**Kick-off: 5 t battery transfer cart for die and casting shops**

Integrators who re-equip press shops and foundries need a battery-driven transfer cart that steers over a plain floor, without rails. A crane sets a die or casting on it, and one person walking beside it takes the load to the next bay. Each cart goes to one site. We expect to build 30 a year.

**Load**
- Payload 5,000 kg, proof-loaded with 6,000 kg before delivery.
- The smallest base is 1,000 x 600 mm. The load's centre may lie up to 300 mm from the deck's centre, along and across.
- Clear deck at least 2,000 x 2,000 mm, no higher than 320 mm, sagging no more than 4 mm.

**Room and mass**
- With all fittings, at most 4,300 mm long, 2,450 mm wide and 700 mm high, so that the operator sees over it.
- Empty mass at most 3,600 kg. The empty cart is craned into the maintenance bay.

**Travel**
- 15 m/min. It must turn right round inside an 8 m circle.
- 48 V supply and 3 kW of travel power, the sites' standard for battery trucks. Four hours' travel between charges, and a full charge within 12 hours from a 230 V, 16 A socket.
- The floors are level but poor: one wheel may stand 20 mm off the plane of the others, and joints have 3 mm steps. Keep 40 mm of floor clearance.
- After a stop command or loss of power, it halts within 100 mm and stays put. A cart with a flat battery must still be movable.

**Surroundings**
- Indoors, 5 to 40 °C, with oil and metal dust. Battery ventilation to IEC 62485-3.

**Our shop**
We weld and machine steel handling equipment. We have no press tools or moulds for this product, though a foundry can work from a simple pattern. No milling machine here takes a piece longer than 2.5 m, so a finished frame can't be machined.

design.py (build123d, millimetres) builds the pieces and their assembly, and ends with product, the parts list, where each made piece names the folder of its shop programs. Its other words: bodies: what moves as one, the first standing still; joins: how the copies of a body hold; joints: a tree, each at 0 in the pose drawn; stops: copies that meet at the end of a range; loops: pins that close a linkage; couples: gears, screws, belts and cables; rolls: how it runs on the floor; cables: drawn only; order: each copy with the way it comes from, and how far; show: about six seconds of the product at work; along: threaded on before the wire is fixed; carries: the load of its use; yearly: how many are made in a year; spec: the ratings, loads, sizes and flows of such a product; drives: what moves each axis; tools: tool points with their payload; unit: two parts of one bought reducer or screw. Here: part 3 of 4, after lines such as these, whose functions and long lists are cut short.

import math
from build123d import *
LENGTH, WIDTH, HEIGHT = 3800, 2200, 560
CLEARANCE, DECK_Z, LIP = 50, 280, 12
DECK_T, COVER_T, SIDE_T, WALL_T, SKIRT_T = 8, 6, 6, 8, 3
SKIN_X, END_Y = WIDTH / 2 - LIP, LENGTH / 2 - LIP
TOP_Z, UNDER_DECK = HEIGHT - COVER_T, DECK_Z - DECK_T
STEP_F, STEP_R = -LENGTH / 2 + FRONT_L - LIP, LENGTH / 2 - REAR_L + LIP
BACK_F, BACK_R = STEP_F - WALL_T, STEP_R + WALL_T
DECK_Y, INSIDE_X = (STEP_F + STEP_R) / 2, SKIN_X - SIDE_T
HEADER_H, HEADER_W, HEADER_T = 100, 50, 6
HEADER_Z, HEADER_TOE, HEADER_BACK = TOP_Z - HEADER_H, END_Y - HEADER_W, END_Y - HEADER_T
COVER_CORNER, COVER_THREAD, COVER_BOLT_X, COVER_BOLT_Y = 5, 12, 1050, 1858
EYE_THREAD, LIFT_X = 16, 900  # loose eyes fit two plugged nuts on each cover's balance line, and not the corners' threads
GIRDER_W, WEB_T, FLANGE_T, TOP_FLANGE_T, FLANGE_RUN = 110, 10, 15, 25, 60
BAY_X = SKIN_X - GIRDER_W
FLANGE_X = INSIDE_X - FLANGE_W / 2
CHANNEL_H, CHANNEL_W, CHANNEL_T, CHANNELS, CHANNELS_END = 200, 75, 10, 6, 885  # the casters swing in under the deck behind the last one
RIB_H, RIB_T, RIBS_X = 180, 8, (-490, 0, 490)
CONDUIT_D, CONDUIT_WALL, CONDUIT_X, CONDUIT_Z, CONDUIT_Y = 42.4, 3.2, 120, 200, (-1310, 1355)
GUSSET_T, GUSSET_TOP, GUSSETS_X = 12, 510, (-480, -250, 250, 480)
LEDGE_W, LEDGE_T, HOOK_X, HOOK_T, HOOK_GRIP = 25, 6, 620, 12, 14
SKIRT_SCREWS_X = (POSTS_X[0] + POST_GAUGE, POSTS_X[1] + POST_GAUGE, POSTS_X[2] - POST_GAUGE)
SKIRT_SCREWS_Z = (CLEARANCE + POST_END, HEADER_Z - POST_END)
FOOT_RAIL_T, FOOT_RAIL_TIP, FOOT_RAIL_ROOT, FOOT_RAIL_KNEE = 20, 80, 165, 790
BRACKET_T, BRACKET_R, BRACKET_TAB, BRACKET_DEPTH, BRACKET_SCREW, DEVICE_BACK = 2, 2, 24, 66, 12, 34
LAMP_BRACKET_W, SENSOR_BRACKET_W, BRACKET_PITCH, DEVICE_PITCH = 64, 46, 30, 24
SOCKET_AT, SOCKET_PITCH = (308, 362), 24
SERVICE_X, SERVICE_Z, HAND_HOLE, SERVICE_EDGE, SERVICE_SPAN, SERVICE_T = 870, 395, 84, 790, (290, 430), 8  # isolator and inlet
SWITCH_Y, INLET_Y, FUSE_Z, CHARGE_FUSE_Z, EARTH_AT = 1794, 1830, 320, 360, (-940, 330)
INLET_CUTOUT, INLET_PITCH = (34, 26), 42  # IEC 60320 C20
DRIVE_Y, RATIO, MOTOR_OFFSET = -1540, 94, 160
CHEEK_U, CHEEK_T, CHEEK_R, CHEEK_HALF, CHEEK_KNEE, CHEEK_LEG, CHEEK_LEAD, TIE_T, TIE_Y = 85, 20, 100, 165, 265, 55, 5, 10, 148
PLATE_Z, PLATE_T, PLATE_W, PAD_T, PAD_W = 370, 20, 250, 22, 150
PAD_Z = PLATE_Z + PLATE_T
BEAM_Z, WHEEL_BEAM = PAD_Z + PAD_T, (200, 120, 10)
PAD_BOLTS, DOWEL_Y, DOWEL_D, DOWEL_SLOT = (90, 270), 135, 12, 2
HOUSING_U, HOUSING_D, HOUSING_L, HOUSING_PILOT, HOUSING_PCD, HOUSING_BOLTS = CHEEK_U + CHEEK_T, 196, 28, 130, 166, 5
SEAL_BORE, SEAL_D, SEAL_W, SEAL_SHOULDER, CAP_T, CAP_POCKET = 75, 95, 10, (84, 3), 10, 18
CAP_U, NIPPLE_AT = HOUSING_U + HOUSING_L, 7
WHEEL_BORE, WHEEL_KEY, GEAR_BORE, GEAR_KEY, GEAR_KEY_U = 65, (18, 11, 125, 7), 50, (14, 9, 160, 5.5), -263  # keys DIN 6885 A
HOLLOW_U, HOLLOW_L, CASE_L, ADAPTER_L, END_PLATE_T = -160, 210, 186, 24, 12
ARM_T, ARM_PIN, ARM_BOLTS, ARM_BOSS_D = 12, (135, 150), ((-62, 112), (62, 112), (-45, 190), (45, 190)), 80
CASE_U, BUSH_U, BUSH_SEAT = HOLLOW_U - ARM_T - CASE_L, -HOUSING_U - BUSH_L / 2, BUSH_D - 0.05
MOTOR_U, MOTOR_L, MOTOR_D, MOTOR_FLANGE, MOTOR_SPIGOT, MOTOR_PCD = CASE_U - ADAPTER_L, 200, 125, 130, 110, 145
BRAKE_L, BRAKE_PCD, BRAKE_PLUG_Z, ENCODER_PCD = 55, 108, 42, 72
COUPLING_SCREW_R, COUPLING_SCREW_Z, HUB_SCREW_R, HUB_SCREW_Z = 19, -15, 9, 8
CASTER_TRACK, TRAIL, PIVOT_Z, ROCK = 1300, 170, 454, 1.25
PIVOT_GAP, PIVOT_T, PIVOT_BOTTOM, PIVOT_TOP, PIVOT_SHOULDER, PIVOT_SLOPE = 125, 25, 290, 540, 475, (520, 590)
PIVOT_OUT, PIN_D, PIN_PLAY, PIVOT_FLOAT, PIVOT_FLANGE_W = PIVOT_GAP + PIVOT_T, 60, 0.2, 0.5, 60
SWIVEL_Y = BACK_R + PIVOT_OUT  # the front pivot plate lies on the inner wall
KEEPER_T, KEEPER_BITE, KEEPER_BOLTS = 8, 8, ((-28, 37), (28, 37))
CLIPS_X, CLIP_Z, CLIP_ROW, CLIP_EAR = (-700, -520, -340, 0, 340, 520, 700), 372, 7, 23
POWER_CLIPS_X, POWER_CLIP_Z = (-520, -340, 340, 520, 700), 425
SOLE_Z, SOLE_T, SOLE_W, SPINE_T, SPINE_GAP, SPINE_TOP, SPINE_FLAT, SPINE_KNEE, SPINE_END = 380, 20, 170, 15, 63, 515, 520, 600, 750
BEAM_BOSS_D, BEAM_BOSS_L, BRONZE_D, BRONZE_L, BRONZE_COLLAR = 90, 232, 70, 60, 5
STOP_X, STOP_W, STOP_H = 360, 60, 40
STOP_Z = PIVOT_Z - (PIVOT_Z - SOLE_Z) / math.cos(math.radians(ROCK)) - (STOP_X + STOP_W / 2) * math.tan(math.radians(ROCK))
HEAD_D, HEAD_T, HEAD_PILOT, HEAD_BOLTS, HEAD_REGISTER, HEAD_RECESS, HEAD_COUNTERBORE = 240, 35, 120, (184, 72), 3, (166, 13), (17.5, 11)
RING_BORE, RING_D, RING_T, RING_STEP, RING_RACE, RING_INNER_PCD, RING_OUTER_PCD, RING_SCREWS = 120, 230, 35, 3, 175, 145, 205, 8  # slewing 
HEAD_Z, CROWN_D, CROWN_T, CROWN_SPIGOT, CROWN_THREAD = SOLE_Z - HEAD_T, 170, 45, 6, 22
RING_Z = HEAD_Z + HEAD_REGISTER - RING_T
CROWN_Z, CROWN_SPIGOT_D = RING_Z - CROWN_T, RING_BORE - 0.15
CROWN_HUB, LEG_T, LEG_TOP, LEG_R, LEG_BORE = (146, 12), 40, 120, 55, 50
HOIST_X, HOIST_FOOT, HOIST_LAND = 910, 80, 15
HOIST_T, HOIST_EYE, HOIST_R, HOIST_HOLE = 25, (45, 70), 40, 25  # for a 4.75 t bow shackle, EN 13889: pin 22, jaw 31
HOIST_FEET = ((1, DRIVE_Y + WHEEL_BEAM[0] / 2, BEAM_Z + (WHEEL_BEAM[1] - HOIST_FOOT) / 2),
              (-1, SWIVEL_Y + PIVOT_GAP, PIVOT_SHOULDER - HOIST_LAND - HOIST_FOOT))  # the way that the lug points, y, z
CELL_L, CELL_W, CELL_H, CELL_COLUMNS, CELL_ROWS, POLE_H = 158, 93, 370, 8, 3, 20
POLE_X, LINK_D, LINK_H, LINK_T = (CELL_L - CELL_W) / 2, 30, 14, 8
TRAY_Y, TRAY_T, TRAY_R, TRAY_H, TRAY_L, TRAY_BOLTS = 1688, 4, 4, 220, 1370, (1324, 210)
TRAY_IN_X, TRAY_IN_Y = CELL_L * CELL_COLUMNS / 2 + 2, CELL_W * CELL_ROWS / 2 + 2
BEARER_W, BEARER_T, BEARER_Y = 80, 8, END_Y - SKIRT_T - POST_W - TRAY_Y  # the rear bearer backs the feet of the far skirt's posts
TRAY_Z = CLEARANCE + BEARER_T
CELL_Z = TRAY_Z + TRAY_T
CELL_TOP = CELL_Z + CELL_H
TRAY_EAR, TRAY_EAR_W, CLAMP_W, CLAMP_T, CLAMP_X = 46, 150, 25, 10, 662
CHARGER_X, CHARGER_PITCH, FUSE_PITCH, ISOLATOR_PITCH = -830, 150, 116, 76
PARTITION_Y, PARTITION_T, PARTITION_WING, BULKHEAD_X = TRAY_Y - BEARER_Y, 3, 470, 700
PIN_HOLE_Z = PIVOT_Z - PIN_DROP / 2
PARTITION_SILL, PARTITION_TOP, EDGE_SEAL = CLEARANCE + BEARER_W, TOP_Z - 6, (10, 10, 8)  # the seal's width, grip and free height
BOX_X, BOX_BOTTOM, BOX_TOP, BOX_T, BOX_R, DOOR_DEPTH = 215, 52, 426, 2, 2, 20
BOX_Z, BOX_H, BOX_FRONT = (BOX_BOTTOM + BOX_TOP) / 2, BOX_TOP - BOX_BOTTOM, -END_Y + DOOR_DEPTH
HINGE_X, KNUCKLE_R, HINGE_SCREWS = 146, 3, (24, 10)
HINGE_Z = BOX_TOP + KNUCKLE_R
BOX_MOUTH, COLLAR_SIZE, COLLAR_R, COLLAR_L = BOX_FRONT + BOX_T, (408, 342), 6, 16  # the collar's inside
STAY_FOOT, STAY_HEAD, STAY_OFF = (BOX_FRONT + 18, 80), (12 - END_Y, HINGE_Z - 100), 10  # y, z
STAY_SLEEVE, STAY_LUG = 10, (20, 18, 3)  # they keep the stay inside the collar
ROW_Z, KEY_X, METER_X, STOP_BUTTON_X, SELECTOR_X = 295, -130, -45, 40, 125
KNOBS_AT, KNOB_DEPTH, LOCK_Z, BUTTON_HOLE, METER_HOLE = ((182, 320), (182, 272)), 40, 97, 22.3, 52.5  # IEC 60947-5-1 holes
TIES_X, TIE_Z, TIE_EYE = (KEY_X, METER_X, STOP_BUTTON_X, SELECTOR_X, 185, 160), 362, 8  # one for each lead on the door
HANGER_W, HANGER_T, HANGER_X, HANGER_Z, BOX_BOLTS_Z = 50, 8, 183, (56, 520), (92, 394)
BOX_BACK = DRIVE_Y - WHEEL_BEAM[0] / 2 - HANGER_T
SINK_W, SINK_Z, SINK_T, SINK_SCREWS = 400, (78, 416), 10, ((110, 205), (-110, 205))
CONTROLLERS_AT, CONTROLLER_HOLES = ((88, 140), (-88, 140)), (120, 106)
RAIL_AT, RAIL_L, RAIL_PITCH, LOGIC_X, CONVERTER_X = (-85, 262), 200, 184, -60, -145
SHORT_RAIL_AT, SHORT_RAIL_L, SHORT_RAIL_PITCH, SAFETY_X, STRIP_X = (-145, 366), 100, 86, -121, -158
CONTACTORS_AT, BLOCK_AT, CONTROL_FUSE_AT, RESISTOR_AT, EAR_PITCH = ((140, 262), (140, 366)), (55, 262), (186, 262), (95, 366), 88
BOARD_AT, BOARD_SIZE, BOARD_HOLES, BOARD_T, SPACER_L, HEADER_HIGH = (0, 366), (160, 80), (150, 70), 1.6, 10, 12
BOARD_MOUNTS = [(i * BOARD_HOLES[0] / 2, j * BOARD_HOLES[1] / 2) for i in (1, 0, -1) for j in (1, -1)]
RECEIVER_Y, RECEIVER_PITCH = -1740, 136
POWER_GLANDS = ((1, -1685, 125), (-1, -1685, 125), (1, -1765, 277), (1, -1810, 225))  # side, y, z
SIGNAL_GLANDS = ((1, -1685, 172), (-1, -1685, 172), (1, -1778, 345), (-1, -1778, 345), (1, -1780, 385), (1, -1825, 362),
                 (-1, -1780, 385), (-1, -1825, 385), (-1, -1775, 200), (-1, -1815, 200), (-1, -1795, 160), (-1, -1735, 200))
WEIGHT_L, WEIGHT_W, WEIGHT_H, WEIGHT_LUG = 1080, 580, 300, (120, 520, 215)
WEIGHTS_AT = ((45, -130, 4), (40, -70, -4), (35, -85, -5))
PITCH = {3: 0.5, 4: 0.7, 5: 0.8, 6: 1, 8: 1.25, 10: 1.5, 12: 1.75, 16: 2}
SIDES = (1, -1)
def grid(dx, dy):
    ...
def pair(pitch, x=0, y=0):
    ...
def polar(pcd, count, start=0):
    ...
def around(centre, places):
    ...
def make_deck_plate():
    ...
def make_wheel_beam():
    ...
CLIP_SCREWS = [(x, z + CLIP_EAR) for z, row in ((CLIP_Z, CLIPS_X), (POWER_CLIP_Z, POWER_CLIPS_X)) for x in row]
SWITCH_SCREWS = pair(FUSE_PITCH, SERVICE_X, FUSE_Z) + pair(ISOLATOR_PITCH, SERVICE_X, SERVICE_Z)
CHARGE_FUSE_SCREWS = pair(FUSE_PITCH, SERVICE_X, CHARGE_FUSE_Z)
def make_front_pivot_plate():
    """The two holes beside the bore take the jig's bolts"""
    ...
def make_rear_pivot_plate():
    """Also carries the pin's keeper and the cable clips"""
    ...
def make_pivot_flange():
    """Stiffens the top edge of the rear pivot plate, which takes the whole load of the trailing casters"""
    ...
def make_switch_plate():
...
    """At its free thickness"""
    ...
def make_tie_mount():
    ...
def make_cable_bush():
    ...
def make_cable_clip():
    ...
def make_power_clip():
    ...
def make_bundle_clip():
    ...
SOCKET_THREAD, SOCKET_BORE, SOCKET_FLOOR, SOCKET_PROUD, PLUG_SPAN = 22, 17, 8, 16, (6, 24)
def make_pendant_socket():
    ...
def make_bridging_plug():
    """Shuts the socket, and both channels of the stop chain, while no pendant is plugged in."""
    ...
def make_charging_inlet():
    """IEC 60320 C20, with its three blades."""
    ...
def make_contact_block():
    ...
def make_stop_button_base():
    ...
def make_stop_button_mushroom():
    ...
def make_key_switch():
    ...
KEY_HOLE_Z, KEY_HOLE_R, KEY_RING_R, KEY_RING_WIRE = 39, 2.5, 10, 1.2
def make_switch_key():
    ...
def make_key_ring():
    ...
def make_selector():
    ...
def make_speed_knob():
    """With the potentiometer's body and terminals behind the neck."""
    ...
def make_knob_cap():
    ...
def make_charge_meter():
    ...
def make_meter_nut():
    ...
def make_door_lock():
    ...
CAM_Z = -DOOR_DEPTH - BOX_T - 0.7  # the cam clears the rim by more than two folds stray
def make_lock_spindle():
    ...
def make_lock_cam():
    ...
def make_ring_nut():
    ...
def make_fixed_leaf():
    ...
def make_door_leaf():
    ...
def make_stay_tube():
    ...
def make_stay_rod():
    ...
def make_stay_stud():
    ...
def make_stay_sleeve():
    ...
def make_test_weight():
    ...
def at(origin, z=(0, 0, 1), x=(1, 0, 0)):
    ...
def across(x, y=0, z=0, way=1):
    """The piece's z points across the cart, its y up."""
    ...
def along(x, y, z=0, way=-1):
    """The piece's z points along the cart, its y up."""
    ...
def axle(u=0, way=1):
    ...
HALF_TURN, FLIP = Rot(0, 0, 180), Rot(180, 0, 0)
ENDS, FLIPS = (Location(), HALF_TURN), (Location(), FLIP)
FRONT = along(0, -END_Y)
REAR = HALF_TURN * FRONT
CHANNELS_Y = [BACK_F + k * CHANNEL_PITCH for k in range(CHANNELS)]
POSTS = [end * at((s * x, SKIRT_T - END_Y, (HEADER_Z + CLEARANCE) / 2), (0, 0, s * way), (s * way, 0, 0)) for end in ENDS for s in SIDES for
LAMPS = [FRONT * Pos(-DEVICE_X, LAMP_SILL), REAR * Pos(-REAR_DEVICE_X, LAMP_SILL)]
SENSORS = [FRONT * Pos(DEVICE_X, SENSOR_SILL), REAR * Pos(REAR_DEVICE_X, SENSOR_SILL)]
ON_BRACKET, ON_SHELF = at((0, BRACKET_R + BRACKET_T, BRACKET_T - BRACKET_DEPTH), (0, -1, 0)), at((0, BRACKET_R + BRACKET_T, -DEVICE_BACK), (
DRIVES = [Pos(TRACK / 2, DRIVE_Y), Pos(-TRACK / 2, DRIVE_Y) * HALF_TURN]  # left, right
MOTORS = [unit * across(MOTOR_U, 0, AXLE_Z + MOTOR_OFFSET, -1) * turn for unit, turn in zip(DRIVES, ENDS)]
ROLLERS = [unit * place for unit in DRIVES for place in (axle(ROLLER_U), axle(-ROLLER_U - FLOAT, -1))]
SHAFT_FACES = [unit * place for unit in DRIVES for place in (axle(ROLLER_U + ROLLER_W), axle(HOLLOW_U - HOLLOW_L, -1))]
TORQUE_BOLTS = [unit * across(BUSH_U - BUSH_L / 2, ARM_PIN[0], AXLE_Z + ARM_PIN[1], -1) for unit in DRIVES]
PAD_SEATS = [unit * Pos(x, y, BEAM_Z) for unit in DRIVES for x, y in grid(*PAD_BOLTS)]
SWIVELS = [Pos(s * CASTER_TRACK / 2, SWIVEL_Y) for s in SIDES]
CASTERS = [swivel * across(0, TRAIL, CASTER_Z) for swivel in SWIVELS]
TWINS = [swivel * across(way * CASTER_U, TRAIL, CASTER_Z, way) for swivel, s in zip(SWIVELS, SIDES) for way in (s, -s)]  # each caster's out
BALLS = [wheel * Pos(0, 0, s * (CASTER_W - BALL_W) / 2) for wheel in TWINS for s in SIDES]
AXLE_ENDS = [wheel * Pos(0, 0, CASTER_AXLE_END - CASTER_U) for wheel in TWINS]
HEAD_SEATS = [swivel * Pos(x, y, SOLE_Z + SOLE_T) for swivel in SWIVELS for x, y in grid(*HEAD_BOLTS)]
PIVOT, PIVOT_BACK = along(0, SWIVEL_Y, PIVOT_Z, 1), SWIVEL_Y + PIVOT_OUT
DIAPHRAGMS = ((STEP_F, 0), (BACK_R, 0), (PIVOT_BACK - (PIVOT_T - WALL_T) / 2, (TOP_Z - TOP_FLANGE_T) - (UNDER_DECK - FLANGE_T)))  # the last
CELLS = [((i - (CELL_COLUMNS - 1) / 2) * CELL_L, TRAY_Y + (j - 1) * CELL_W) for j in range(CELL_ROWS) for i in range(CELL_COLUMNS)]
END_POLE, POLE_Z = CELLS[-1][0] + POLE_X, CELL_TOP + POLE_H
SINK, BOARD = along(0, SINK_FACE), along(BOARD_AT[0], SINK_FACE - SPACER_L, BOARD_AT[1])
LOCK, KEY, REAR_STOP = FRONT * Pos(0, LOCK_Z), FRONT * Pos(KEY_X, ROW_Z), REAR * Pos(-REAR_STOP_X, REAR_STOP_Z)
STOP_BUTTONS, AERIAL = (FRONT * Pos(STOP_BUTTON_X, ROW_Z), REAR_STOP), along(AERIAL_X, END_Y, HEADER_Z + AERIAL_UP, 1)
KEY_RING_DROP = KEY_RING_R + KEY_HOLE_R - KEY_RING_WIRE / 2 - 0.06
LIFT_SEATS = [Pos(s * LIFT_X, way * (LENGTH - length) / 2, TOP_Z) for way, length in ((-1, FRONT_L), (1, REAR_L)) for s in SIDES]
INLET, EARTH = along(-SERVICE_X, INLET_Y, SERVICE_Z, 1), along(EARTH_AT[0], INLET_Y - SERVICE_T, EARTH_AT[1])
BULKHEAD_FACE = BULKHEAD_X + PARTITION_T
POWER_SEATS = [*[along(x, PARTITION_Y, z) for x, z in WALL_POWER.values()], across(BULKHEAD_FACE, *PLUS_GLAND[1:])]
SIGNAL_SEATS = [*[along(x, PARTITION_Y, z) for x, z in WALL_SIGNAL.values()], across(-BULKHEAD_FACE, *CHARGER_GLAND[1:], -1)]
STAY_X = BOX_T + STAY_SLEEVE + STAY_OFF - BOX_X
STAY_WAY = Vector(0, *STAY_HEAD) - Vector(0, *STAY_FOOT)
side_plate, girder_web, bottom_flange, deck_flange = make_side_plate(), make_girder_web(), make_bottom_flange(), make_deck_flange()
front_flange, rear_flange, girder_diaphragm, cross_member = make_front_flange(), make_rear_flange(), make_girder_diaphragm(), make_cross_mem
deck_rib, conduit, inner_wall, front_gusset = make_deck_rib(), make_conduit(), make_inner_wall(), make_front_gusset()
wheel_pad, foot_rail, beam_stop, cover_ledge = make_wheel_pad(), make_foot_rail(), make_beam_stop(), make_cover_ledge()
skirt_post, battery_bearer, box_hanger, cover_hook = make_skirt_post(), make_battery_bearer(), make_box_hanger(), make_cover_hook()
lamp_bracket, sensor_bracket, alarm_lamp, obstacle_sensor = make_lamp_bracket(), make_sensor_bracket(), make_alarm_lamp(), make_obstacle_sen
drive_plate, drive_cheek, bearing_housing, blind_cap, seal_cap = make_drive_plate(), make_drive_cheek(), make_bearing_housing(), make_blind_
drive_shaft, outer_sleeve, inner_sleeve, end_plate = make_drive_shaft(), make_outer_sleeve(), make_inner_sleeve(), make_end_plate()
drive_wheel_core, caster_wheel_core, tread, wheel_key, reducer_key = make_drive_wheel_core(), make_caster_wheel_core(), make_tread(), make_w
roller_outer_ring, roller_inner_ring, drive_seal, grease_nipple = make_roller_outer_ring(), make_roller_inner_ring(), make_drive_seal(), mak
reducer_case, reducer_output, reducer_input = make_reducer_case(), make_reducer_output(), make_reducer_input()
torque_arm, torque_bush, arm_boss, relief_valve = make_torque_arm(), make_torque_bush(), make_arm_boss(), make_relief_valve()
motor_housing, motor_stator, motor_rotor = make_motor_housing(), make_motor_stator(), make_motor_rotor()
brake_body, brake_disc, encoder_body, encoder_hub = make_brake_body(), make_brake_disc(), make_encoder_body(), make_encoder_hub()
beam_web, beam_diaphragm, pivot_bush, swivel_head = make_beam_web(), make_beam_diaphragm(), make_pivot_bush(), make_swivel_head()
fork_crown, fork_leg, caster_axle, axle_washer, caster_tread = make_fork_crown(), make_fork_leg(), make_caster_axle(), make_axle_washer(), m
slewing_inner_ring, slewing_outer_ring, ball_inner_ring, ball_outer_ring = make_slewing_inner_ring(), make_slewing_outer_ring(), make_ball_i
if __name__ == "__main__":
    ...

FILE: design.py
    tyre_band, lifting_lug, lifting_nut, cover_plug, terminal_bolt = make_tyre_band(), make_lifting_lug(), make_lifting_nut(), make_cover_plug(), make_terminal_bolt()
    contactor, stop_button_base, stop_button_mushroom, switch_key = make_contactor(), make_stop_button_base(), make_stop_button_mushroom(), make_switch_key()
    tray_end, clamp_bar, cell, cell_link, cable_lug = make_tray_end(), make_clamp_bar(), make_cell(), make_cell_link(), make_cable_lug()
    motor_controller, board_spacer, cable_bush, cable_clip = make_motor_controller(), make_board_spacer(), make_cable_bush(), make_cable_clip()
    power_gland, power_gland_nut, signal_gland, signal_gland_nut = make_power_gland(), make_power_gland_nut(), make_signal_gland(), make_signal_gland_nut()
    contact_block, speed_knob, knob_cap, fixed_leaf, door_leaf = make_contact_block(), make_speed_knob(), make_knob_cap(), make_fixed_leaf(), make_door_leaf()

    ring_nut, washer, dowel, test_weight = make_ring_nut(), make_washer(), make_dowel(), make_test_weight()
    m16x45, m16x100, m12x55, m12x30 = make_hex_bolt(16, 45), make_hex_bolt(16, 100), make_hex_bolt(12, 55), make_hex_bolt(12, 30)
    m10x25, m8x20, m8x25, m6x65 = make_hex_bolt(10, 25), make_hex_bolt(8, 20), make_cap_screw(8, 25), make_cap_screw(6, 65)
    m10x50, bundle_clip, tie_mount = make_cap_screw(10, 50), make_bundle_clip(), make_tie_mount()
    clinch_nut, clamp_nut, power_clip, stay_stud = make_clinch_nut(), make_clamp_nut(), make_power_clip(), make_stay_stud()
    m8x12, m8x25_hex, m4x10, m3x10 = make_hex_bolt(8, 12), make_hex_bolt(8, 25), make_button_screw(4, 10), make_button_screw(3, 10)
    coupling_screw, hub_screw, drive_web, shim = make_set_screw(5, 8), make_set_screw(3, 3), make_drive_web(), make_shim()
    m6x12, m4x12, m4x6, m3x6 = make_button_screw(6, 12), make_button_screw(4, 12), make_button_screw(4, 6), make_button_screw(3, 6)

    assembly = Compound(children=[
        Pos(0, 0, UNDER_DECK) * make_deck_plate(),  # Deck plate-1
        *[across(x) * side_plate for x in (INSIDE_X, -SKIN_X)],  # Side plate
        *[across(x) * girder_web for x in (BAY_X, -BAY_X - WEB_T)],  # Girder web
        *[Pos(s * FLANGE_X, 0, CLEARANCE) * bottom_flange for s in SIDES],  # Bottom flange
        *[Pos(s * FLANGE_X, DECK_Y, UNDER_DECK - FLANGE_T) * deck_flange for s in SIDES],  # Deck flange
        *[at((s * FLANGE_X, 0, TOP_Z - TOP_FLANGE_T * (s > 0)), (0, 0, s), (0, -1, 0)) * front_flange for s in SIDES],  # Front flange
        *[at((s * FLANGE_X, 0, TOP_Z - TOP_FLANGE_T * (s < 0)), (0, 0, -s), (0, 1, 0)) * rear_flange for s in SIDES],  # Rear flange
        *[along(s * FLANGE_X, y, z) * girder_diaphragm for s in SIDES for y, z in DIAPHRAGMS],  # Girder diaphragm
        *[at((0, y, UNDER_DECK - CHANNEL_H / 2), (-1, 0, 0), (0, 0, 1)) * cross_member for y in CHANNELS_Y],  # Cross member
        *[across(x - RIB_T / 2, y, UNDER_DECK) * deck_rib for y in CHANNELS_Y[:-1] for x in RIBS_X],  # Deck rib
        *[along(s * CONDUIT_X, 0, CONDUIT_Z, 1) * conduit for s in SIDES],  # Conduit
        *[along(0, y) * inner_wall for y in (STEP_F, BACK_R)],  # Inner wall
        *[across(x + GUSSET_T / 2, BACK_F, 0, -1) * front_gusset for x in GUSSETS_X],  # Front gusset
        across(0, DRIVE_Y, BEAM_Z + WHEEL_BEAM[1] / 2) * make_wheel_beam(),  # Wheel beam-1
        *[unit * Pos(0, 0, PAD_Z) * wheel_pad for unit in DRIVES],  # Wheel pad
        along(0, SWIVEL_Y - PIVOT_GAP) * make_front_pivot_plate(),  # Front pivot plate-1
        along(0, PIVOT_BACK) * make_rear_pivot_plate(),  # Rear pivot plate-1
        Pos(0, PIVOT_BACK, PIVOT_TOP - FLANGE_T) * make_pivot_flange(),  # Pivot flange-1
        *[along(s * STOP_X, SWIVEL_Y, STOP_Z - STOP_H / 2) * beam_stop for s in SIDES],  # Beam stop
        *[across(s * HOIST_X - way * HOIST_T / 2, y, z, way) * lifting_lug for way, y, z in HOIST_FEET for s in SIDES],  # Lifting lug
        across(0, -END_Y, HEADER_Z) * make_header(),  # Header-1
        HALF_TURN * across(0, -END_Y, HEADER_Z) * make_rear_header(),  # Rear header-1
        along(0, SWITCH_Y) * make_switch_plate(),  # Switch plate-1
        along(0, INLET_Y) * make_inlet_plate(),  # Inlet plate-1
        *[at((0, y, TOP_Z), (s, 0, 0), (0, -s, 0)) * cover_ledge for s, y in zip(SIDES, (BACK_F, BACK_R))],  # Cover ledge
        *[place * skirt_post for place in POSTS],  # Skirt post
        *[at((0, SKIRT_T - END_Y, CLEARANCE + FOOT_RAIL_T * (s < 0)), (0, 0, s), (s, 0, 0)) * foot_rail for s in SIDES],  # Foot rail
        *[across(0, TRAY_Y - s * BEARER_Y, CLEARANCE, s) * battery_bearer for s in SIDES],  # Battery bearer
        along(0, PARTITION_Y + PARTITION_T) * make_battery_wall(),  # Battery wall-1
        across(BULKHEAD_X) * make_switch_bulkhead(),  # Switch bulkhead-1
        across(-BULKHEAD_FACE) * make_charger_bulkhead(),  # Charger bulkhead-1
        *[along(s * HANGER_X, BOX_BACK + HANGER_T) * box_hanger for s in SIDES],  # Box hanger
        across(-GUSSET_T / 2) * make_box_keel(),  # Box keel-1

        HALF_TURN * Pos(0, 0, TOP_Z) * make_front_cover(),  # Front cover-1
        Pos(0, 0, TOP_Z) * make_rear_cover(),  # Rear cover-1
        *[across(s * HOOK_X - way * HOOK_T / 2, y, TOP_Z, way) * cover_hook for way, y in ((-1, BACK_F), (1, BACK_R)) for s in SIDES],  # Cover hook
        *[place * FLIP * lifting_nut for place in LIFT_SEATS],  # Lifting nut
        *[place * cover_plug for place in LIFT_SEATS],  # Cover plug
        *[Pos(x, y, HEIGHT) * m12x30 for x, y in grid(2 * COVER_BOLT_X, 2 * COVER_BOLT_Y)],  # Cover bolt
        FRONT * Pos(0, 0, -SKIRT_T) * make_lamp_skirt(),  # Lamp skirt-1
        FRONT * Pos(0, 0, -SKIRT_T) * make_sensor_skirt(),  # Sensor skirt-1
        REAR * Pos(0, 0, -SKIRT_T) * make_rear_skirt(),  # Rear skirt-1
        *[end * Pos(s * x, z) * m6x12 for end in (FRONT, REAR) for s in SIDES for x in SKIRT_SCREWS_X for z in SKIRT_SCREWS_Z],  # Skirt screw
        *[place * ON_BRACKET * lamp_bracket for place in LAMPS],  # Lamp bracket
        *[place * ON_BRACKET * sensor_bracket for place in SENSORS],  # Sensor bracket
        *[place * ON_SHELF * alarm_lamp for place in LAMPS],  # Alarm lamp
        *[place * ON_SHELF * obstacle_sensor for place in SENSORS],  # Obstacle sensor
        *[place * Pos(x, y, BRACKET_T) * m4x10 for place in LAMPS + SENSORS for x, y in pair(BRACKET_PITCH, 0, -BRACKET_SCREW)],  # Bracket screw
        *[place * Pos(x, y, -SKIRT_T) * FLIP * clinch_nut for place in LAMPS + SENSORS for x, y in pair(BRACKET_PITCH, 0, -BRACKET_SCREW)],  # Skirt nut
        *[place * ON_SHELF * Pos(x, y, -BRACKET_T) * FLIP * m4x10 for place in LAMPS + SENSORS for x, y in pair(DEVICE_PITCH)],  # Device screw
        FRONT * Pos(SOCKET_AT) * make_pendant_socket(),  # Pendant socket-1
        *[FRONT * Pos(x, z, 3) * m3x6 for x, z in around(SOCKET_AT, grid(SOCKET_PITCH, SOCKET_PITCH))],  # Socket screw
        FRONT * Pos(SOCKET_AT) * make_bridging_plug(),  # Bridging plug-1
        INLET * make_charging_inlet(),  # Charging inlet-1
        *[INLET * Pos(x, z, 3) * m3x10 for x, z in pair(INLET_PITCH)],  # Inlet screw
        EARTH * make_earth_lug(),  # Earth lug-1
        EARTH * Pos(0, 0, 2) * m6x12,  # Earth screw-1
        AERIAL * make_aerial(),  # Aerial-1
        AERIAL * Pos(0, 0, -HEADER_T) * FLIP * make_aerial_nut(),  # Aerial nut-1

        *[unit * Pos(0, 0, PLATE_Z) * drive_plate for unit in DRIVES],  # Drive plate
        *[unit * axle(s * CHEEK_U, s) * drive_cheek for unit in DRIVES for s in SIDES],  # Drive cheek
        *[unit * along(0, s * TIE_Y, 0, s) * drive_web for unit in DRIVES for s in SIDES],  # Drive web
        *[unit * Pos(0, s * DOWEL_Y, PAD_Z - 16) * dowel for unit in DRIVES for s in SIDES],  # Dowel
        *[place * Pos(0, 0, 3) * m16x45 for place in PAD_SEATS],  # Pad bolt, thread lock
        *[place * washer for place in PAD_SEATS + HEAD_SEATS + TORQUE_BOLTS],  # Washer
        *[unit * axle(s * HOUSING_U, s) * bearing_housing for unit in DRIVES for s in SIDES],  # Bearing housing
        *[unit * axle(CAP_U) * blind_cap for unit in DRIVES],  # Blind cap
        *[unit * axle(-CAP_U, -1) * seal_cap for unit in DRIVES],  # Seal cap
        *[unit * axle(s * (CAP_U + CAP_T), s) * Pos(p) * m12x55 for unit in DRIVES for s in SIDES for p in CHEEK_BOLTS],  # Housing bolt, thread lock
        *[unit * axle(s * (CAP_U + CAP_T), s) * Pos(CAP_BOLT) * m12x30 for unit in DRIVES for s in SIDES],  # Cap bolt, thread lock
        *[place * roller_outer_ring for place in ROLLERS],  # Roller bearing outer ring
        *[place * roller_inner_ring for place in ROLLERS],  # Roller bearing inner ring
        *[unit * place * drive_seal for unit in DRIVES for place in (axle(CHEEK_U), axle(-CHEEK_U, -1), axle(-CAP_U - CAP_T))],  # Drive seal
        *[unit * axle(s * HOUSING_U, s) * across(HOUSING_D / 2, 0, NIPPLE_AT) * grease_nipple for unit in DRIVES for s in SIDES],  # Grease nipple
        *[unit * axle(s * HOUSING_U, s) * across(-HOUSING_D / 2, 0, NIPPLE_AT, -1) * relief_valve for unit in DRIVES for s in SIDES],  # Relief valve
        *[unit * axle() * drive_shaft for unit in DRIVES],  # Drive shaft
        *[unit * axle() * drive_wheel_core for unit in DRIVES],  # Drive wheel core
        *[unit * axle() * tyre_band for unit in DRIVES],  # Tyre band
        *[unit * axle() * tread for unit in DRIVES],  # Tread
        *[unit * axle() * at((WHEEL_BORE / 2 - WHEEL_KEY[3], 0, 0), (1, 0, 0), (0, 0, 1)) * wheel_key for unit in DRIVES],  # Wheel key
        *[unit * axle() * at((GEAR_BORE / 2 - GEAR_KEY[3], 0, GEAR_KEY_U), (1, 0, 0), (0, 0, 1)) * reducer_key for unit in DRIVES],  # Reducer key
        *[unit * axle() * outer_sleeve for unit in DRIVES],  # Outer sleeve
        *[unit * axle() * inner_sleeve for unit in DRIVES],  # Inner sleeve
        *[place * end_plate for place in SHAFT_FACES],  # End plate
        *[place * Pos(0, 0, END_PLATE_T) * m16x45 for place in SHAFT_FACES],  # Shaft bolt, thread lock
        *[unit * axle(CASE_U) * reducer_case for unit in DRIVES],  # Reducer case
        *[unit * axle(CASE_U) * reducer_output for unit in DRIVES],  # Reducer output
        *[motor * reducer_input for motor in MOTORS],  # Reducer input
        *[unit * axle(HOLLOW_U - ARM_T) * torque_arm for unit in DRIVES],  # Torque arm
        *[unit * axle(HOLLOW_U) * Pos(p) * m12x30 for unit in DRIVES for p in ARM_BOLTS],  # Arm bolt, thread lock
        *[unit * axle(BUSH_U) * Pos(ARM_PIN) * torque_bush for unit in DRIVES],  # Torque bush
        *[unit * axle(BUSH_U) * Pos(ARM_PIN) * arm_boss for unit in DRIVES],  # Arm boss
        *[place * Pos(0, 0, 3) * m16x100 for place in TORQUE_BOLTS],  # Torque bolt, thread lock
        *[motor * motor_housing for motor in MOTORS],  # Motor housing
        *[motor * motor_stator for motor in MOTORS],  # Motor stator
        *[motor * motor_rotor for motor in MOTORS],  # Motor rotor
        *[motor * Pos(x, y, 12) * m8x25 for motor in MOTORS for x, y in polar(MOTOR_PCD, 4, 45)],  # Motor screw, thread lock
        *[motor * across(-COUPLING_SCREW_R, 0, COUPLING_SCREW_Z, -1) * coupling_screw for motor in MOTORS],  # Coupling screw, thread lock
        *[motor * Pos(0, 0, MOTOR_L) * brake_body for motor in MOTORS],  # Brake body
        *[motor * Pos(0, 0, MOTOR_L) * brake_disc for motor in MOTORS],  # Brake disc
        *[motor * Pos(x, y, MOTOR_L + BRAKE_L) * m6x65 for motor in MOTORS for x, y in polar(BRAKE_PCD, 3, 60)],  # Brake screw
        *[motor * Pos(0, 0, MOTOR_L + BRAKE_L) * encoder_body for motor in MOTORS],  # Encoder body
        *[motor * Pos(0, 0, MOTOR_L + BRAKE_L) * encoder_hub for motor in MOTORS],  # Encoder hub
        *[motor * Pos(x, y, MOTOR_L + BRAKE_L + 1.5) * m3x6 for motor in MOTORS for x, y in polar(ENCODER_PCD, 2, 90)],  # Encoder screw, thread lock
        *[motor * across(-HUB_SCREW_R, 0, MOTOR_L + BRAKE_L + HUB_SCREW_Z, -1) * hub_screw for motor in MOTORS],  # Hub screw, thread lock

        Pos(0, SWIVEL_Y, SOLE_Z) * make_beam_sole(),  # Beam sole-1
        *[along(0, SWIVEL_Y + s * SPINE_GAP, 0, s) * beam_web for s in SIDES],  # Beam web
        Pos(0, SWIVEL_Y, SPINE_TOP) * make_beam_top(),  # Beam top-1
        *[across(s * (SPINE_FLAT - 2 * SPINE_T), SWIVEL_Y, 0, s) * beam_diaphragm for s in SIDES],  # Beam diaphragm
        PIVOT * Rot(0, 0, 90) * make_beam_boss(),  # Beam boss-1
        *[Pos(0, SWIVEL_Y, PIVOT_Z + BEAM_BOSS_D / 2) * grease_nipple],  # Grease nipple
        *[PIVOT * flip * Pos(0, 0, BEAM_BOSS_L / 2) * pivot_bush for flip in FLIPS],  # Pivot bush
        *[PIVOT * flip * shim for flip in FLIPS],  # Shim
        PIVOT * make_pivot_pin(),  # Pivot pin-1
        PIVOT * Pos(0, 0, PIVOT_OUT) * make_keeper_plate(),  # Keeper plate-1
        *[PIVOT * Pos(x, y, PIVOT_OUT + KEEPER_T) * m10x25 for x, y in KEEPER_BOLTS],  # Keeper bolt, thread lock
        *[swivel * Pos(0, 0, HEAD_Z) * swivel_head for swivel in SWIVELS],  # Swivel head
        *[place * Pos(0, 0, 3) * m16x45 for place in HEAD_SEATS],  # Caster bolt, thread lock
        *[swivel * turn * Pos(0, 0, RING_Z) * slewing_outer_ring for swivel, turn in zip(SWIVELS, ENDS)],  # Slewing outer ring
        *[swivel * Pos(0, 0, RING_Z) * slewing_inner_ring for swivel in SWIVELS],  # Slewing inner ring
        *[swivel * Pos(x, y, SOLE_Z - HEAD_COUNTERBORE[1]) * m10x50 for swivel in SWIVELS for x, y in polar(RING_OUTER_PCD, RING_SCREWS)],  # Head screw, thread lock
        *[swivel * Pos(x, y, RING_Z + RING_T - RING_STEP) * m10x50 for swivel in SWIVELS for x, y in polar(RING_INNER_PCD, RING_SCREWS)],  # Crown screw, thread lock
        *[swivel * Pos(0, 0, CROWN_Z) * fork_crown for swivel in SWIVELS],  # Fork crown
        *[caster * Pos(0, 0, -LEG_T / 2) * fork_leg for caster in CASTERS],  # Fork leg
        *[caster * caster_axle for caster in CASTERS],  # Caster axle
        *[wheel * caster_wheel_core for wheel in TWINS],  # Caster wheel core
        *[wheel * caster_tread for wheel in TWINS],  # Caster tread
        *[place * ball_outer_ring for place in BALLS],  # Ball bearing outer ring
        *[place * ball_inner_ring for place in BALLS],  # Ball bearing inner ring
        *[place * axle_washer for place in AXLE_ENDS],  # Axle washer
        *[place * Pos(0, 0, END_PLATE_T) * m16x45 for place in AXLE_ENDS],  # Axle bolt, thread lock

        Pos(0, TRAY_Y, TRAY_Z) * make_battery_tray(),  # Battery tray-1
        *[across(s * TRAY_IN_X, TRAY_Y, CELL_Z, s) * tray_end for s in SIDES],  # Tray end
        *[Pos(x, TRAY_Y + y, CELL_Z) * m8x12 for x, y in grid(*TRAY_BOLTS)],  # Tray bolt, thread lock
        *[Pos(x, y, CELL_Z) * cell for x, y in CELLS],  # Battery cell
        *[Pos(0, TRAY_Y + s * CELL_W / 2, CELL_TOP) * clamp_bar for s in SIDES],  # Clamp bar
        *[Pos(x, TRAY_Y + y, CELL_TOP + CLAMP_T) * m8x25_hex for x, y in grid(2 * CLAMP_X, CELL_W)],  # Clamp bolt
        *[Pos(x, TRAY_Y + y, CELL_TOP - TRAY_T) * FLIP * clamp_nut for x, y in grid(2 * CLAMP_X, CELL_W)],  # Clamp nut
        *[Pos(x + CELL_L / 2, y, POLE_Z) * cell_link for x, y in CELLS if x < CELLS[-1][0]],  # Cell link
        *[Pos(s * END_POLE, TRAY_Y + s * CELL_W / 2, POLE_Z) * Rot(0, 0, 90) * cell_link for s in SIDES],  # Cell link
        *[Pos(s * END_POLE, TRAY_Y - s * CELL_W, POLE_Z) * Rot(0, 0, turn) * cable_lug for s, turn in zip(SIDES, (0, 180))],  # Cable lug
        *[Pos(x + s * POLE_X, y, POLE_Z + LINK_T) * terminal_bolt for x, y in CELLS for s in SIDES],  # Terminal bolt
        along(SERVICE_X, SWITCH_Y, FUSE_Z, 1) * make_fuse(),  # Fuse-1
        along(SERVICE_X, SWITCH_Y, SERVICE_Z, 1) * make_isolator(),  # Isolator-1
        along(SERVICE_X, SWITCH_Y - SERVICE_T, CHARGE_FUSE_Z) * make_fuse(),  # Charge fuse-1
        *[along(x, SWITCH_Y + FOOT_T, z, 1) * m6x12 for x, z in SWITCH_SCREWS],  # Switchgear screw
        *[along(x, SWITCH_Y - SERVICE_T - FOOT_T, z) * m6x12 for x, z in CHARGE_FUSE_SCREWS],  # Switchgear screw
        Pos(CHARGER_X, TRAY_Y, TRAY_Z) * make_charger(),  # Charger-1
        *[Pos(x, y, TRAY_Z + FOOT_T) * m6x12 for x, y in around((CHARGER_X, TRAY_Y), grid(CHARGER_PITCH, TRAY_BOLTS[1]))],  # Charger screw
        *[along(x, PIVOT_BACK, CLIP_Z, 1) * cable_clip for x in CLIPS_X],  # Cable clip
        *[along(x, PIVOT_BACK, POWER_CLIP_Z, 1) * power_clip for x in POWER_CLIPS_X],  # Power clip
        *[along(s * HANGER_X, BOX_BACK + HANGER_T, CONDUIT_Z, 1) * bundle_clip for s in SIDES],  # Bundle clip
        *[along(x, PIVOT_BACK + FOOT_T, z, 1) * m6x12 for x, z in CLIP_SCREWS],  # Clip screw
        *[along(s * HANGER_X, BOX_BACK + HANGER_T + FOOT_T, CONDUIT_Z + CLIP_EAR, 1) * m6x12 for s in SIDES],  # Clip screw
        *[along(s * CONDUIT_X, y, CONDUIT_Z, way) * cable_bush for s in SIDES for y, way in zip(CONDUIT_Y, (-1, 1))],  # Cable bush
        along(0, PARTITION_Y, PIN_HOLE_Z) * make_blind_grommet(),  # Blind grommet-1
        Pos(0, 0, PARTITION_TOP) * make_edge_seal(),  # Edge seal-1

        at((0, BOX_BACK, BOX_Z), (0, -1, 0), (0, 0, 1)) * make_box_wrap(),  # Box wrap-1
        Pos(0, 0, BOX_TOP - BOX_T) * make_box_top(),  # Box top-1
        Pos(0, 0, BOX_BOTTOM) * make_box_floor(),  # Box floor-1
        along(0, BOX_MOUTH, BOX_Z) * make_box_rim(),  # Box rim-1
        along(0, BOX_MOUTH, BOX_Z) * make_box_collar(),  # Box collar-1
        *[along(x, BOX_BACK + HANGER_T, z, 1) * m8x20 for x, z in BOX_BOLTS],  # Box bolt
        SINK * Pos(0, 0, -SINK_T) * make_heat_sink_plate(),  # Heat sink plate-1
        *[along(x, BOX_BACK, z, 1) * m4x12 for x, z in SINK_SCREWS],  # Plate screw
        *[SINK * Pos(p) * motor_controller for p in CONTROLLERS_AT],  # Motor controller
        *[SINK * Pos(p) * contactor for p in CONTACTORS_AT],  # Contactor
        SINK * Pos(RESISTOR_AT) * make_precharge_resistor(),  # Precharge resistor-1
        SINK * Pos(CONTROL_FUSE_AT) * make_control_fuse(),  # Control fuse-1
        SINK * Pos(BLOCK_AT) * make_terminal_block(),  # Terminal block-1
        *[SINK * Pos(x, z, FOOT_T) * m4x12 for x, z in CONTROLLER_SCREWS + EAR_SCREWS],  # Unit screw
        SINK * Pos(RAIL_AT) * make_rail(),  # Mounting rail-1
        SINK * Pos(SHORT_RAIL_AT) * make_short_rail(),  # Short rail-1

        *[SINK * Pos(x, z, 1) * m4x10 for x, z in RAIL_SCREWS],  # Rail screw
        SINK * Pos(LOGIC_X, RAIL_AT[1]) * make_logic_unit(),  # Logic unit-1
        SINK * Pos(CONVERTER_X, RAIL_AT[1]) * make_converter(),  # Converter-1
        SINK * Pos(SAFETY_X, SHORT_RAIL_AT[1]) * make_safety_relay(),  # Safety relay-1
        SINK * Pos(STRIP_X, SHORT_RAIL_AT[1]) * make_terminal_strip(),  # Terminal strip-1
        *[SINK * Pos(p) * board_spacer for p in BOARD_SCREWS],  # Board spacer
        BOARD * make_stop_board(),  # Stop board-1
        *[BOARD * Pos(x, y, BOARD_T) * m3x6 for x, y in BOARD_MOUNTS],  # Board screw
        Pos(0, RECEIVER_Y, BOX_TOP) * make_receiver(),  # Radio receiver-1
        *[Pos(x, y, BOX_TOP + FOOT_T) * m4x10 for x, y in RECEIVER_SCREWS],  # Receiver screw
        *[across(s * BOX_X, y, z, s) * power_gland for s, y, z in POWER_GLANDS],  # Power gland
        *[across(s * (BOX_X - BOX_T), y, z, -s) * power_gland_nut for s, y, z in POWER_GLANDS],  # Power gland nut
        *[across(s * BOX_X, y, z, s) * signal_gland for s, y, z in SIGNAL_GLANDS],  # Signal gland
        *[across(s * (BOX_X - BOX_T), y, z, -s) * signal_gland_nut for s, y, z in SIGNAL_GLANDS],  # Signal gland nut
        *[place * power_gland for place in POWER_SEATS],  # Power gland
        *[place * Pos(0, 0, -PARTITION_T) * FLIP * power_gland_nut for place in POWER_SEATS],  # Power gland nut
        *[place * signal_gland for place in SIGNAL_SEATS],  # Signal gland
        *[place * Pos(0, 0, -PARTITION_T) * FLIP * signal_gland_nut for place in SIGNAL_SEATS],  # Signal gland nut
        along(0, -END_Y, BOX_Z, 1) * make_box_door(),  # Box door-1
        along(0, BOX_T - END_Y, BOX_Z, 1) * make_door_gasket(),  # Door gasket-1
        *[along(x, BOX_T - END_Y, TIE_Z, 1) * tie_mount for x in TIES_X],  # Tie mount
        across(STAY_X + STAY_OFF, BOX_T - END_Y, STAY_HEAD[1]) * make_stay_lug(),  # Stay lug-1
        *[Pos(s * HINGE_X, BOX_FRONT, HINGE_Z) * fixed_leaf for s in SIDES],  # Fixed hinge leaf
        *[Pos(s * HINGE_X, BOX_FRONT, HINGE_Z) * door_leaf for s in SIDES],  # Door hinge leaf
        *[Pos(x, y, BOX_TOP + 2) * m4x10 for x, y in BOX_HINGE_SCREWS + DOOR_HINGE_SCREWS],  # Hinge screw
        *[Pos(x, y, BOX_TOP - BOX_T) * FLIP * clinch_nut for x, y in BOX_HINGE_SCREWS + RECEIVER_SCREWS],  # Box nut
        *[Pos(x, y, BOX_TOP - BOX_T) * FLIP * clinch_nut for x, y in DOOR_HINGE_SCREWS],  # Door nut
        at((STAY_X, *STAY_FOOT), STAY_WAY) * make_stay_tube(),  # Stay tube-1
        at((STAY_X, *STAY_HEAD), -STAY_WAY) * make_stay_rod(),  # Stay rod-1
        across(STAY_X - STAY_OFF, *STAY_FOOT) * stay_stud,  # Stay stud-1
        across(STAY_X + STAY_OFF, *STAY_HEAD, -1) * stay_stud,  # Stay stud-2
        across(BOX_T - BOX_X, *STAY_FOOT) * make_stay_sleeve(),  # Stay sleeve-1
        across(-BOX_X, *STAY_FOOT, -1) * make_button_screw(4, 20),  # Sleeve screw, thread lock-1
        across(STAY_X + STAY_OFF + STAY_LUG[2], *STAY_HEAD) * m4x10,  # Stay screw, thread lock-1
        KEY * make_key_switch(),  # Key switch-1
        KEY * switch_key,  # Switch key-1
        KEY * Pos(0, -KEY_RING_DROP, KEY_HOLE_Z) * make_key_ring(),  # Key ring-1
        KEY * at((0, -2 * KEY_RING_DROP - KEY_HOLE_Z, KEY_HOLE_Z), (0, 1, 0)) * switch_key,  # Switch key-2
        FRONT * Pos(METER_X, ROW_Z) * make_charge_meter(),  # Charge meter-1
        FRONT * Pos(METER_X, ROW_Z, -BOX_T) * FLIP * make_meter_nut(),  # Meter nut-1
        *[place * stop_button_base for place in STOP_BUTTONS],  # Emergency stop base
        *[place * stop_button_mushroom for place in STOP_BUTTONS],  # Emergency stop button
        FRONT * Pos(SELECTOR_X, ROW_Z) * make_selector(),  # Selector-1
        *[FRONT * Pos(p) * speed_knob for p in KNOBS_AT],  # Speed knob
        *[FRONT * Pos(p) * knob_cap for p in KNOBS_AT],  # Knob cap
        *[FRONT * Pos(x, z, -BOX_T) * contact_block for x, z in BUTTONS_AT],  # Contact block
        REAR_STOP * Pos(0, 0, -SKIRT_T) * contact_block,  # Contact block-4
        LOCK * make_door_lock(),  # Door lock-1
        LOCK * make_lock_spindle(),  # Lock spindle-1
        *[FRONT * Pos(x, z, -BOX_T) * FLIP * ring_nut for x, z in ((0, LOCK_Z), *KNOBS_AT)],  # Ring nut
        LOCK * make_lock_cam(),  # Lock cam-1
        LOCK * Pos(0, 0, CAM_Z - 4) * FLIP * m4x6,  # Cam screw-1

        *[Pos(x, y, DECK_Z + k * WEIGHT_H) * Rot(0, 0, turn) * test_weight for k, (x, y, turn) in enumerate(WEIGHTS_AT)],  # Test weight
    ])


# ======================================================================== The product
def of(name, *numbers):
    return [f"{name}-{n}" for n in numbers]


def every(name, count):
    return of(name, *range(1, count + 1))


def share(name, k, each=1):
    """The copies that belong to the k-th of several like units."""
    return of(name, *range((k - 1) * each + 1, k * each + 1))


def made(material, finish, *names):
    return {name: {"folder": name.lower().replace(" ", "_"), "material": material, "finish": finish} for name in names}


def bought(what, finish, material, grams, *threads):
    return {"bought": what, "finish": finish, "material": material, "grams": grams, **({"threads": list(threads)} if threads else {})}


def standard(what, *names):
    return {name: {"bought": what, "finish": "zinc steel"} for name in names}


def thread(male, d, start, end, place=(0, 0), pitch=None):
    return {"male": male, "d": d, "pitch": pitch or PITCH[d], "from": [*place, start], "to": [*place, end]}


def radial_thread(d, z, outer, inner):
    return {"male": False, "d": d, "pitch": PITCH[d], "from": [-outer, 0, z], "to": [-inner, 0, z]}


def tapped(d, start, end, places):
    return [thread(False, d, start, end, place) for place in places]


S235, YELLOW, GREY, BLACK, STEEL, PLASTIC = "mild steel S235", "#f7b500 paint", "#46545f paint", "#26282b paint", "steel", "black plastic"
MOTOR = "brushless DC motor, 130 frame, 48 V 1500 W 1500 rpm 9.5 N m, with Hall sensors"
REDUCER = "shaft-mounted helical reducer gearbox, size 77, 94:1, 1500 N m, hollow shaft 50"
BRAKE, ENCODER = "spring-applied brake 16 N m, 24 V 30 W, with hand release", "hollow-shaft incremental encoder 58 mm, 1024 lines"
ROLLER, BALL = "spherical roller bearing 22212 W33, 60 x 110 x 28, with grease groove and three holes", "sealed deep groove ball bearing 6208-2RS, 40 x 80 x 18"
SLEWING = "sealed four-point slewing ring bearing 120 x 230 x 35, 200 kN axial, 9 kN m tilting"
CASTER_WHEEL = "heavy-duty wheel 250 x 80, 2000 kg, crowned cast polyurethane tyre of 70 Shore D on cast iron, seats 80 x 18"
TYRE = "press-on tyre 300 x 150 x 240, 3500 kg, cast polyurethane of 95 Shore A on a steel band"
STOP_BUTTON, KNOB = "emergency stop push button 22 mm, mushroom 40, two positive-opening contacts, 24 V 3 A", "panel potentiometer 22 mm, 10 k, with knob"
KEY_SWITCH = "key switch 22 mm, off - on - start, 24 V 3 A, with two keys on a ring"
HINGE, DOOR_LOCK, STAY = "cabinet hinge 40 x 34", "quarter-turn cabinet lock with plate 90 x 34", "telescopic lid stay with ratchet lock, 250 to 400, 300 N"
NECK = thread(True, 22, 0, -14, pitch=1.5)

pieces = {
    **made(S235, YELLOW, "Deck plate", "Side plate", "Girder web", "Bottom flange", "Deck flange", "Front flange", "Rear flange", "Girder diaphragm", "Cross member",
           "Deck rib", "Conduit", "Inner wall", "Front gusset", "Wheel beam", "Wheel pad", "Front pivot plate", "Rear pivot plate", "Beam stop",
           "Header", "Rear header", "Switch plate", "Inlet plate", "Cover ledge", "Skirt post", "Battery bearer", "Box hanger", "Box keel",
           "Foot rail", "Battery wall", "Switch bulkhead", "Charger bulkhead",
           "Front cover", "Rear cover", "Cover hook", "Lamp skirt", "Sensor skirt", "Rear skirt"),
    **made(S235, BLACK, "Drive plate", "Drive cheek", "Drive web", "Torque arm", "Arm boss", "Beam sole", "Beam web", "Beam top", "Beam diaphragm", "Beam boss", "Fork crown", "Fork leg",
           "Blind cap", "Seal cap", "Battery tray", "Tray end"),
    **made(S235, "zinc steel", "End plate", "Keeper plate", "Axle washer"),
    **made("steel C45", "blackened steel", "Outer sleeve", "Inner sleeve", "Pivot pin"),
    **made("steel C45", BLACK, "Swivel head"),
    **made("alloy steel 42CrMo4", "blackened steel", "Drive shaft", "Caster axle"),
    **made("ductile iron", BLACK, "Bearing housing"),
    **made("cast steel", BLACK, "Drive wheel core"),
    **made("phosphor bronze", "bronze", "Pivot bush"),
    **made("phenolic laminate", "#6b4423 plastic", "Clamp bar"),
    **made("steel DC01", GREY, "Box wrap", "Box top", "Box floor", "Box door", "Box rim", "Stay lug"),
    **made(S235, GREY, "Box collar"),
    **made("steel DC01", "#1565c8 paint", "Lamp bracket"),
    **made("steel DC01", "zinc steel", "Sensor bracket"),
    **made("aluminium 6061-T6", "aluminium", "Heat sink plate"),
    **made("FR4", "green", "Stop board"),
    **made(S235, YELLOW, "Lifting lug", "Pivot flange"),

    "Motor housing": bought(MOTOR, BLACK, "aluminium", 3500, *tapped(6, MOTOR_L, MOTOR_L - 14, polar(BRAKE_PCD, 3, 60))),
    "Motor stator": bought(MOTOR, "copper", STEEL, 6000),
    "Motor rotor": bought(MOTOR, STEEL, STEEL, 4000),
    "Reducer case": bought(REDUCER, "#3c6a8f paint", "cast iron", 36000, *tapped(12, CASE_L, CASE_L - 24, ARM_BOLTS),
                           *tapped(8, -ADAPTER_L, 18 - ADAPTER_L, around((0, MOTOR_OFFSET), polar(MOTOR_PCD, 4, 45)))),
    "Reducer output": bought(REDUCER, STEEL, STEEL, 14000),
    "Reducer input": bought(REDUCER, STEEL, STEEL, 6000, radial_thread(5, COUPLING_SCREW_Z, 20, 11)),
    "Brake body": bought(BRAKE, "zinc steel", STEEL, 3200, *tapped(3, BRAKE_L, BRAKE_L - 10, polar(ENCODER_PCD, 2, 90))),
    "Brake disc": bought(BRAKE, STEEL, STEEL, 300),
    "Encoder body": bought(ENCODER, "aluminium", "aluminium", 220),
    "Encoder hub": bought(ENCODER, STEEL, STEEL, 40, radial_thread(3, HUB_SCREW_Z, 10, 6)),
    "Roller bearing outer ring": bought(ROLLER, STEEL, STEEL, 400),
    "Roller bearing inner ring": bought(ROLLER, STEEL, STEEL, 750),
    "Ball bearing outer ring": bought(BALL, STEEL, STEEL, 150),
    "Ball bearing inner ring": bought(BALL, STEEL, STEEL, 220),
    "Slewing outer ring": bought(SLEWING, STEEL, STEEL, 3600, *tapped(10, RING_T, RING_STEP, polar(RING_OUTER_PCD, RING_SCREWS))),
    "Slewing inner ring": bought(SLEWING, STEEL, STEEL, 2900),
    "Tyre band": bought(TYRE, BLACK, STEEL, 7300),
    "Tread": bought(TYRE, "#8a4a1c rubber", "TPU", 3400),
    "Caster wheel core": bought(CASTER_WHEEL, BLACK, "cast iron", 10500),
    "Caster tread": bought(CASTER_WHEEL, "#8a4a1c rubber", "TPU", 1300),
    "Drive seal": bought("radial shaft lip seal 75 x 95 x 10 NBR", "black rubber", "rubber NBR", 40),
    "Torque bush": bought("rubber-metal bush 16 x 60 x 60/74 with steel sleeves, 10 kN radial", "black rubber", STEEL, 700),
    "Wheel key": bought("parallel key DIN 6885 A 18 x 11 x 125", STEEL, STEEL, 190),
    "Reducer key": bought("parallel key DIN 6885 A 14 x 9 x 160", STEEL, STEEL, 155),
    "Shim": bought("support ring DIN 988 60 x 75, 3.5 thick", STEEL, STEEL, 44),
    "Grease nipple": bought("grease nipple DIN 71412 A M6", "zinc steel", STEEL, 4, thread(True, 6, 0, -5.5)),
    "Relief valve": bought("grease relief valve M6, 0.3 bar", "zinc steel", STEEL, 4, thread(True, 6, 0, -5.5)),
    # Loose eyes in these nuts crane the covers off. They never lift the cart, and a label beside each nut says so: the lifting lugs do that.
    "Lifting nut": bought("hexagon weld nut DIN 929 M16", YELLOW, STEEL, 29, thread(False, EYE_THREAD, 0, 13)),
    "Cover plug": bought("flush screw plug M16 with hexagon socket", YELLOW, STEEL, 26, thread(True, EYE_THREAD, 0, -10)),

    "Battery cell": bought("maintenance-free lead battery cell 2 V 250 Ah", "#3a3d40 plastic", "PP", 17500, *tapped(8, CELL_H + POLE_H, CELL_H + POLE_H - 17, pair(2 * POLE_X))),
    "Cell link": bought("insulated flexible cell connector 35 mm2, 93 between eyes, for M8", "black rubber", "copper", 85),
    "Cable lug": bought("insulated battery end terminal 35 mm2, for M8", "black rubber", "copper", 50),
    "Terminal bolt": bought("insulated battery pole screw M8 x 20, with captive spring washer and thread lock", PLASTIC, STEEL, 18, thread(True, 8, 0, -20)),
    "Fuse": bought("fuse 150 A 80 V in a covered holder", PLASTIC, "PA6-GF30", 180),
    "Charge fuse": bought("fuse 40 A 80 V in a covered holder", PLASTIC, "PA6-GF30", 180),
    "Earth lug": bought("toothed ring terminal M6, 2.5 mm2", "tin", "copper", 3),
    "Isolator": bought("battery isolator switch 48 V 250 A", "red plastic", "PA6-GF30", 300),
    "Charger": bought("on-board charger, 230 V to 48 V 30 A, with input and output fuses and drive interlock", "aluminium", "aluminium", 5200),
    "Charging inlet": bought("flanged mains inlet IEC 60320 C20, 230 V 16 A, with insulating boot", PLASTIC, "PA6", 25),
    "Motor controller": bought("brushless motor controller 48 V, 40 A continuous, 80 A peak", "aluminium", "aluminium", 1100),
    "Contactor": bought("DC contactor 48 V 150 A with mirror contact, suppressed coil 24 V 12 W", PLASTIC, "PBT-GF30", 500),
    "Precharge resistor": bought("aluminium-housed resistor 47 ohm 50 W", "aluminium", "aluminium", 45),
    "Control fuse": bought("two-way covered fuse holder with stud feed, 80 V, fuses 10 A and 1 A", PLASTIC, "PA6-GF30", 60),
    "Terminal block": bought("covered distribution block 200 A with two 80 A 80 V fuses and a minus stud", "red plastic", "PA6-GF30", 200),
    "Logic unit": bought("compact PLC 24 V 5 W, 16 inputs (4 analogue), 12 outputs", "#c9ccce plastic", "PC-ABS", 400),
    "Converter": bought("DC/DC converter 48 V to 24 V 5 A, with input fuse", "aluminium", "aluminium", 520),
    "Mounting rail": bought("top-hat rail IEC 60715 35 x 7.5 x 200", "zinc steel", STEEL, 70),
    "Short rail": bought("top-hat rail IEC 60715 35 x 7.5 x 100", "zinc steel", STEEL, 35),
    "Safety relay": bought("two-channel safety relay 24 V 2 W, PL e, cross-short detection, monitored reset, 3 force-guided contacts 6 A", "#e8c400 plastic", "PC", 190),
    "Terminal strip": bought("numbered double-deck terminal strip for top-hat rail, 28 ways", "#8d9194 plastic", "PA6", 150),
    "Radio receiver": bought("industrial remote receiver 24 V with two stop contacts and aerial socket", "#e07b00 plastic", "ABS", 350),
    "Aerial": bought("low-profile puck aerial 868 MHz, stud M12", PLASTIC, "ABS", 60, thread(True, 12, 0, -18, pitch=1)),
    "Aerial nut": bought("lock nut M12 x 1 of the aerial", "nickel", "brass", 4, thread(False, 12, 0, 4, pitch=1)),
    "Board spacer": bought("hexagon spacer M3 x 10, male and female", "brass", "brass", 2, thread(True, 3, 0, -5), thread(False, 3, SPACER_L, SPACER_L - 7)),
    "Power gland": bought("cable gland M25 x 1.5", PLASTIC, "PA6", 20, thread(True, 25, 0, -9, pitch=1.5)),
    "Signal gland": bought("cable gland M16 x 1.5", PLASTIC, "PA6", 8, thread(True, 16, 0, -9, pitch=1.5)),
    "Power gland nut": bought("gland lock nut M25 x 1.5", PLASTIC, "PA6", 4, thread(False, 25, 0, 6, pitch=1.5)),
    "Signal gland nut": bought("gland lock nut M16 x 1.5", PLASTIC, "PA6", 2, thread(False, 16, 0, 5, pitch=1.5)),
    "Cable bush": bought("push-in cable grommet 36 / 30", "black rubber", "rubber EPDM", 10),
    "Cable clip": bought("screw-on cable clip for four 6 mm cables", PLASTIC, "PA6", 5),
    "Power clip": bought("screw-on cable clip for an 11 mm cable", PLASTIC, "PA6", 5),
    "Bundle clip": bought("screw-on cable clip for a 25 mm bundle", PLASTIC, "PA6", 9),
    "Tie mount": bought("self-adhesive cable tie mount 19 x 19, with its tie", PLASTIC, "PA6", 2),
    "Blind grommet": bought("push-in blind grommet for a 100 mm hole", "black rubber", "rubber EPDM", 50),
    "Edge seal": bought("push-on edge seal for 3 mm sheet, EPDM foam 10 x 8 on a steel-cored clip, 2.1 m", "black rubber", "foam", 190),
    "Door gasket": bought("self-adhesive gasket, closed-cell EPDM foam 10 x 6, 1.5 m", "black rubber", "foam", 14),
    "Alarm lamp": bought("sound and light alarm 24 V 5 W", "#c0141e plastic", "PC", 110, *tapped(4, 0, 9, pair(DEVICE_PITCH))),
    "Obstacle sensor": bought("optical obstacle sensor 0.3 to 3 m, 24 V 1 W", "#3a3033 plastic", "ABS", 70, *tapped(4, 0, 9, pair(DEVICE_PITCH))),
    "Pendant socket": bought("flanged circular socket 20 mm, 12 poles, keyed", "chrome", "zinc", 40, thread(True, SOCKET_THREAD, SOCKET_PROUD, PLUG_SPAN[0] - 1, pitch=1)),
    "Bridging plug": bought("bridging plug for the circular socket, two bridges, with screw ring M22 x 1", "chrome", "zinc", 25,
                            thread(False, SOCKET_THREAD, PLUG_SPAN[0], SOCKET_PROUD, pitch=1)),
    "Emergency stop base": bought(STOP_BUTTON, "chrome", "zinc", 40, NECK),
    "Emergency stop button": bought(STOP_BUTTON, "#e0202c plastic", "PC", 15),
    "Key switch": bought(KEY_SWITCH, PLASTIC, "zinc", 50, NECK),
    "Switch key": bought(KEY_SWITCH, "nickel", "brass", 8),
    "Key ring": bought(KEY_SWITCH, "nickel", STEEL, 0.5),
    "Selector": bought("selector switch 22 mm, radio or pendant, one changeover contact, 24 V 3 A", PLASTIC, "PA6", 35, NECK),
    "Speed knob": bought(KNOB, PLASTIC, "PA6", 30, NECK),
    "Knob cap": bought(KNOB, "#f2e000 plastic", "ABS", 1),
    "Contact block": bought("mounting collar with contact block for 22 mm controls", "#55595c plastic", "PA6", 30, thread(False, 22, 0, -14, pitch=1.5)),
    "Charge meter": bought("round battery charge meter 52 mm, 48 V", PLASTIC, "ABS", 80, thread(True, 52, 0, -40, pitch=1.5)),
    "Meter nut": bought("ring nut M52 x 1.5 of the charge meter", PLASTIC, "ABS", 10, thread(False, 52, 0, 8, pitch=1.5)),
    "Fixed hinge leaf": bought(HINGE, "chrome", "zinc", 14),
    "Door hinge leaf": bought(HINGE, "chrome", "zinc", 11),
    "Stay tube": bought(STAY, "zinc steel", STEEL, 130),
    "Stay rod": bought(STAY, "zinc steel", STEEL, 55),
    "Stay stud": bought(STAY, "zinc steel", STEEL, 6, thread(False, 4, 0, 10)),
    "Stay sleeve": bought("spacer sleeve 10 x 4.5 x 10", "zinc steel", STEEL, 5),
    "Door lock": bought(DOOR_LOCK, "chrome", "zinc", 100, thread(True, 22, 0, -17, pitch=1.5)),
    "Lock spindle": bought(DOOR_LOCK, "chrome", "zinc", 50, thread(False, 4, CAM_Z - 3, CAM_Z + 6)),
    "Ring nut": bought("lock nut M22 x 1.5", "zinc steel", STEEL, 10, thread(False, 22, 0, 5, pitch=1.5)),
    "Lock cam": bought("cam 37 mm for quarter-turn locks", "zinc steel", STEEL, 12),
    "Test weight": {**bought("test weight 2 t", "#45433f paint", STEEL, 2000000), "prop": True},

    **standard("ISO4017 M16x45", "Pad bolt, thread lock", "Caster bolt, thread lock", "Shaft bolt, thread lock", "Axle bolt, thread lock"),
    **standard("ISO4017 M16x100", "Torque bolt, thread lock"),
    **standard("ISO4017 M12x55", "Housing bolt, thread lock"),
    **standard("ISO4017 M12x30", "Arm bolt, thread lock", "Cap bolt, thread lock", "Cover bolt"),
    **standard("ISO4017 M10x25", "Keeper bolt, thread lock"),
    **standard("ISO4017 M8x25", "Clamp bolt"),
    **standard("ISO7040 M8", "Clamp nut"),
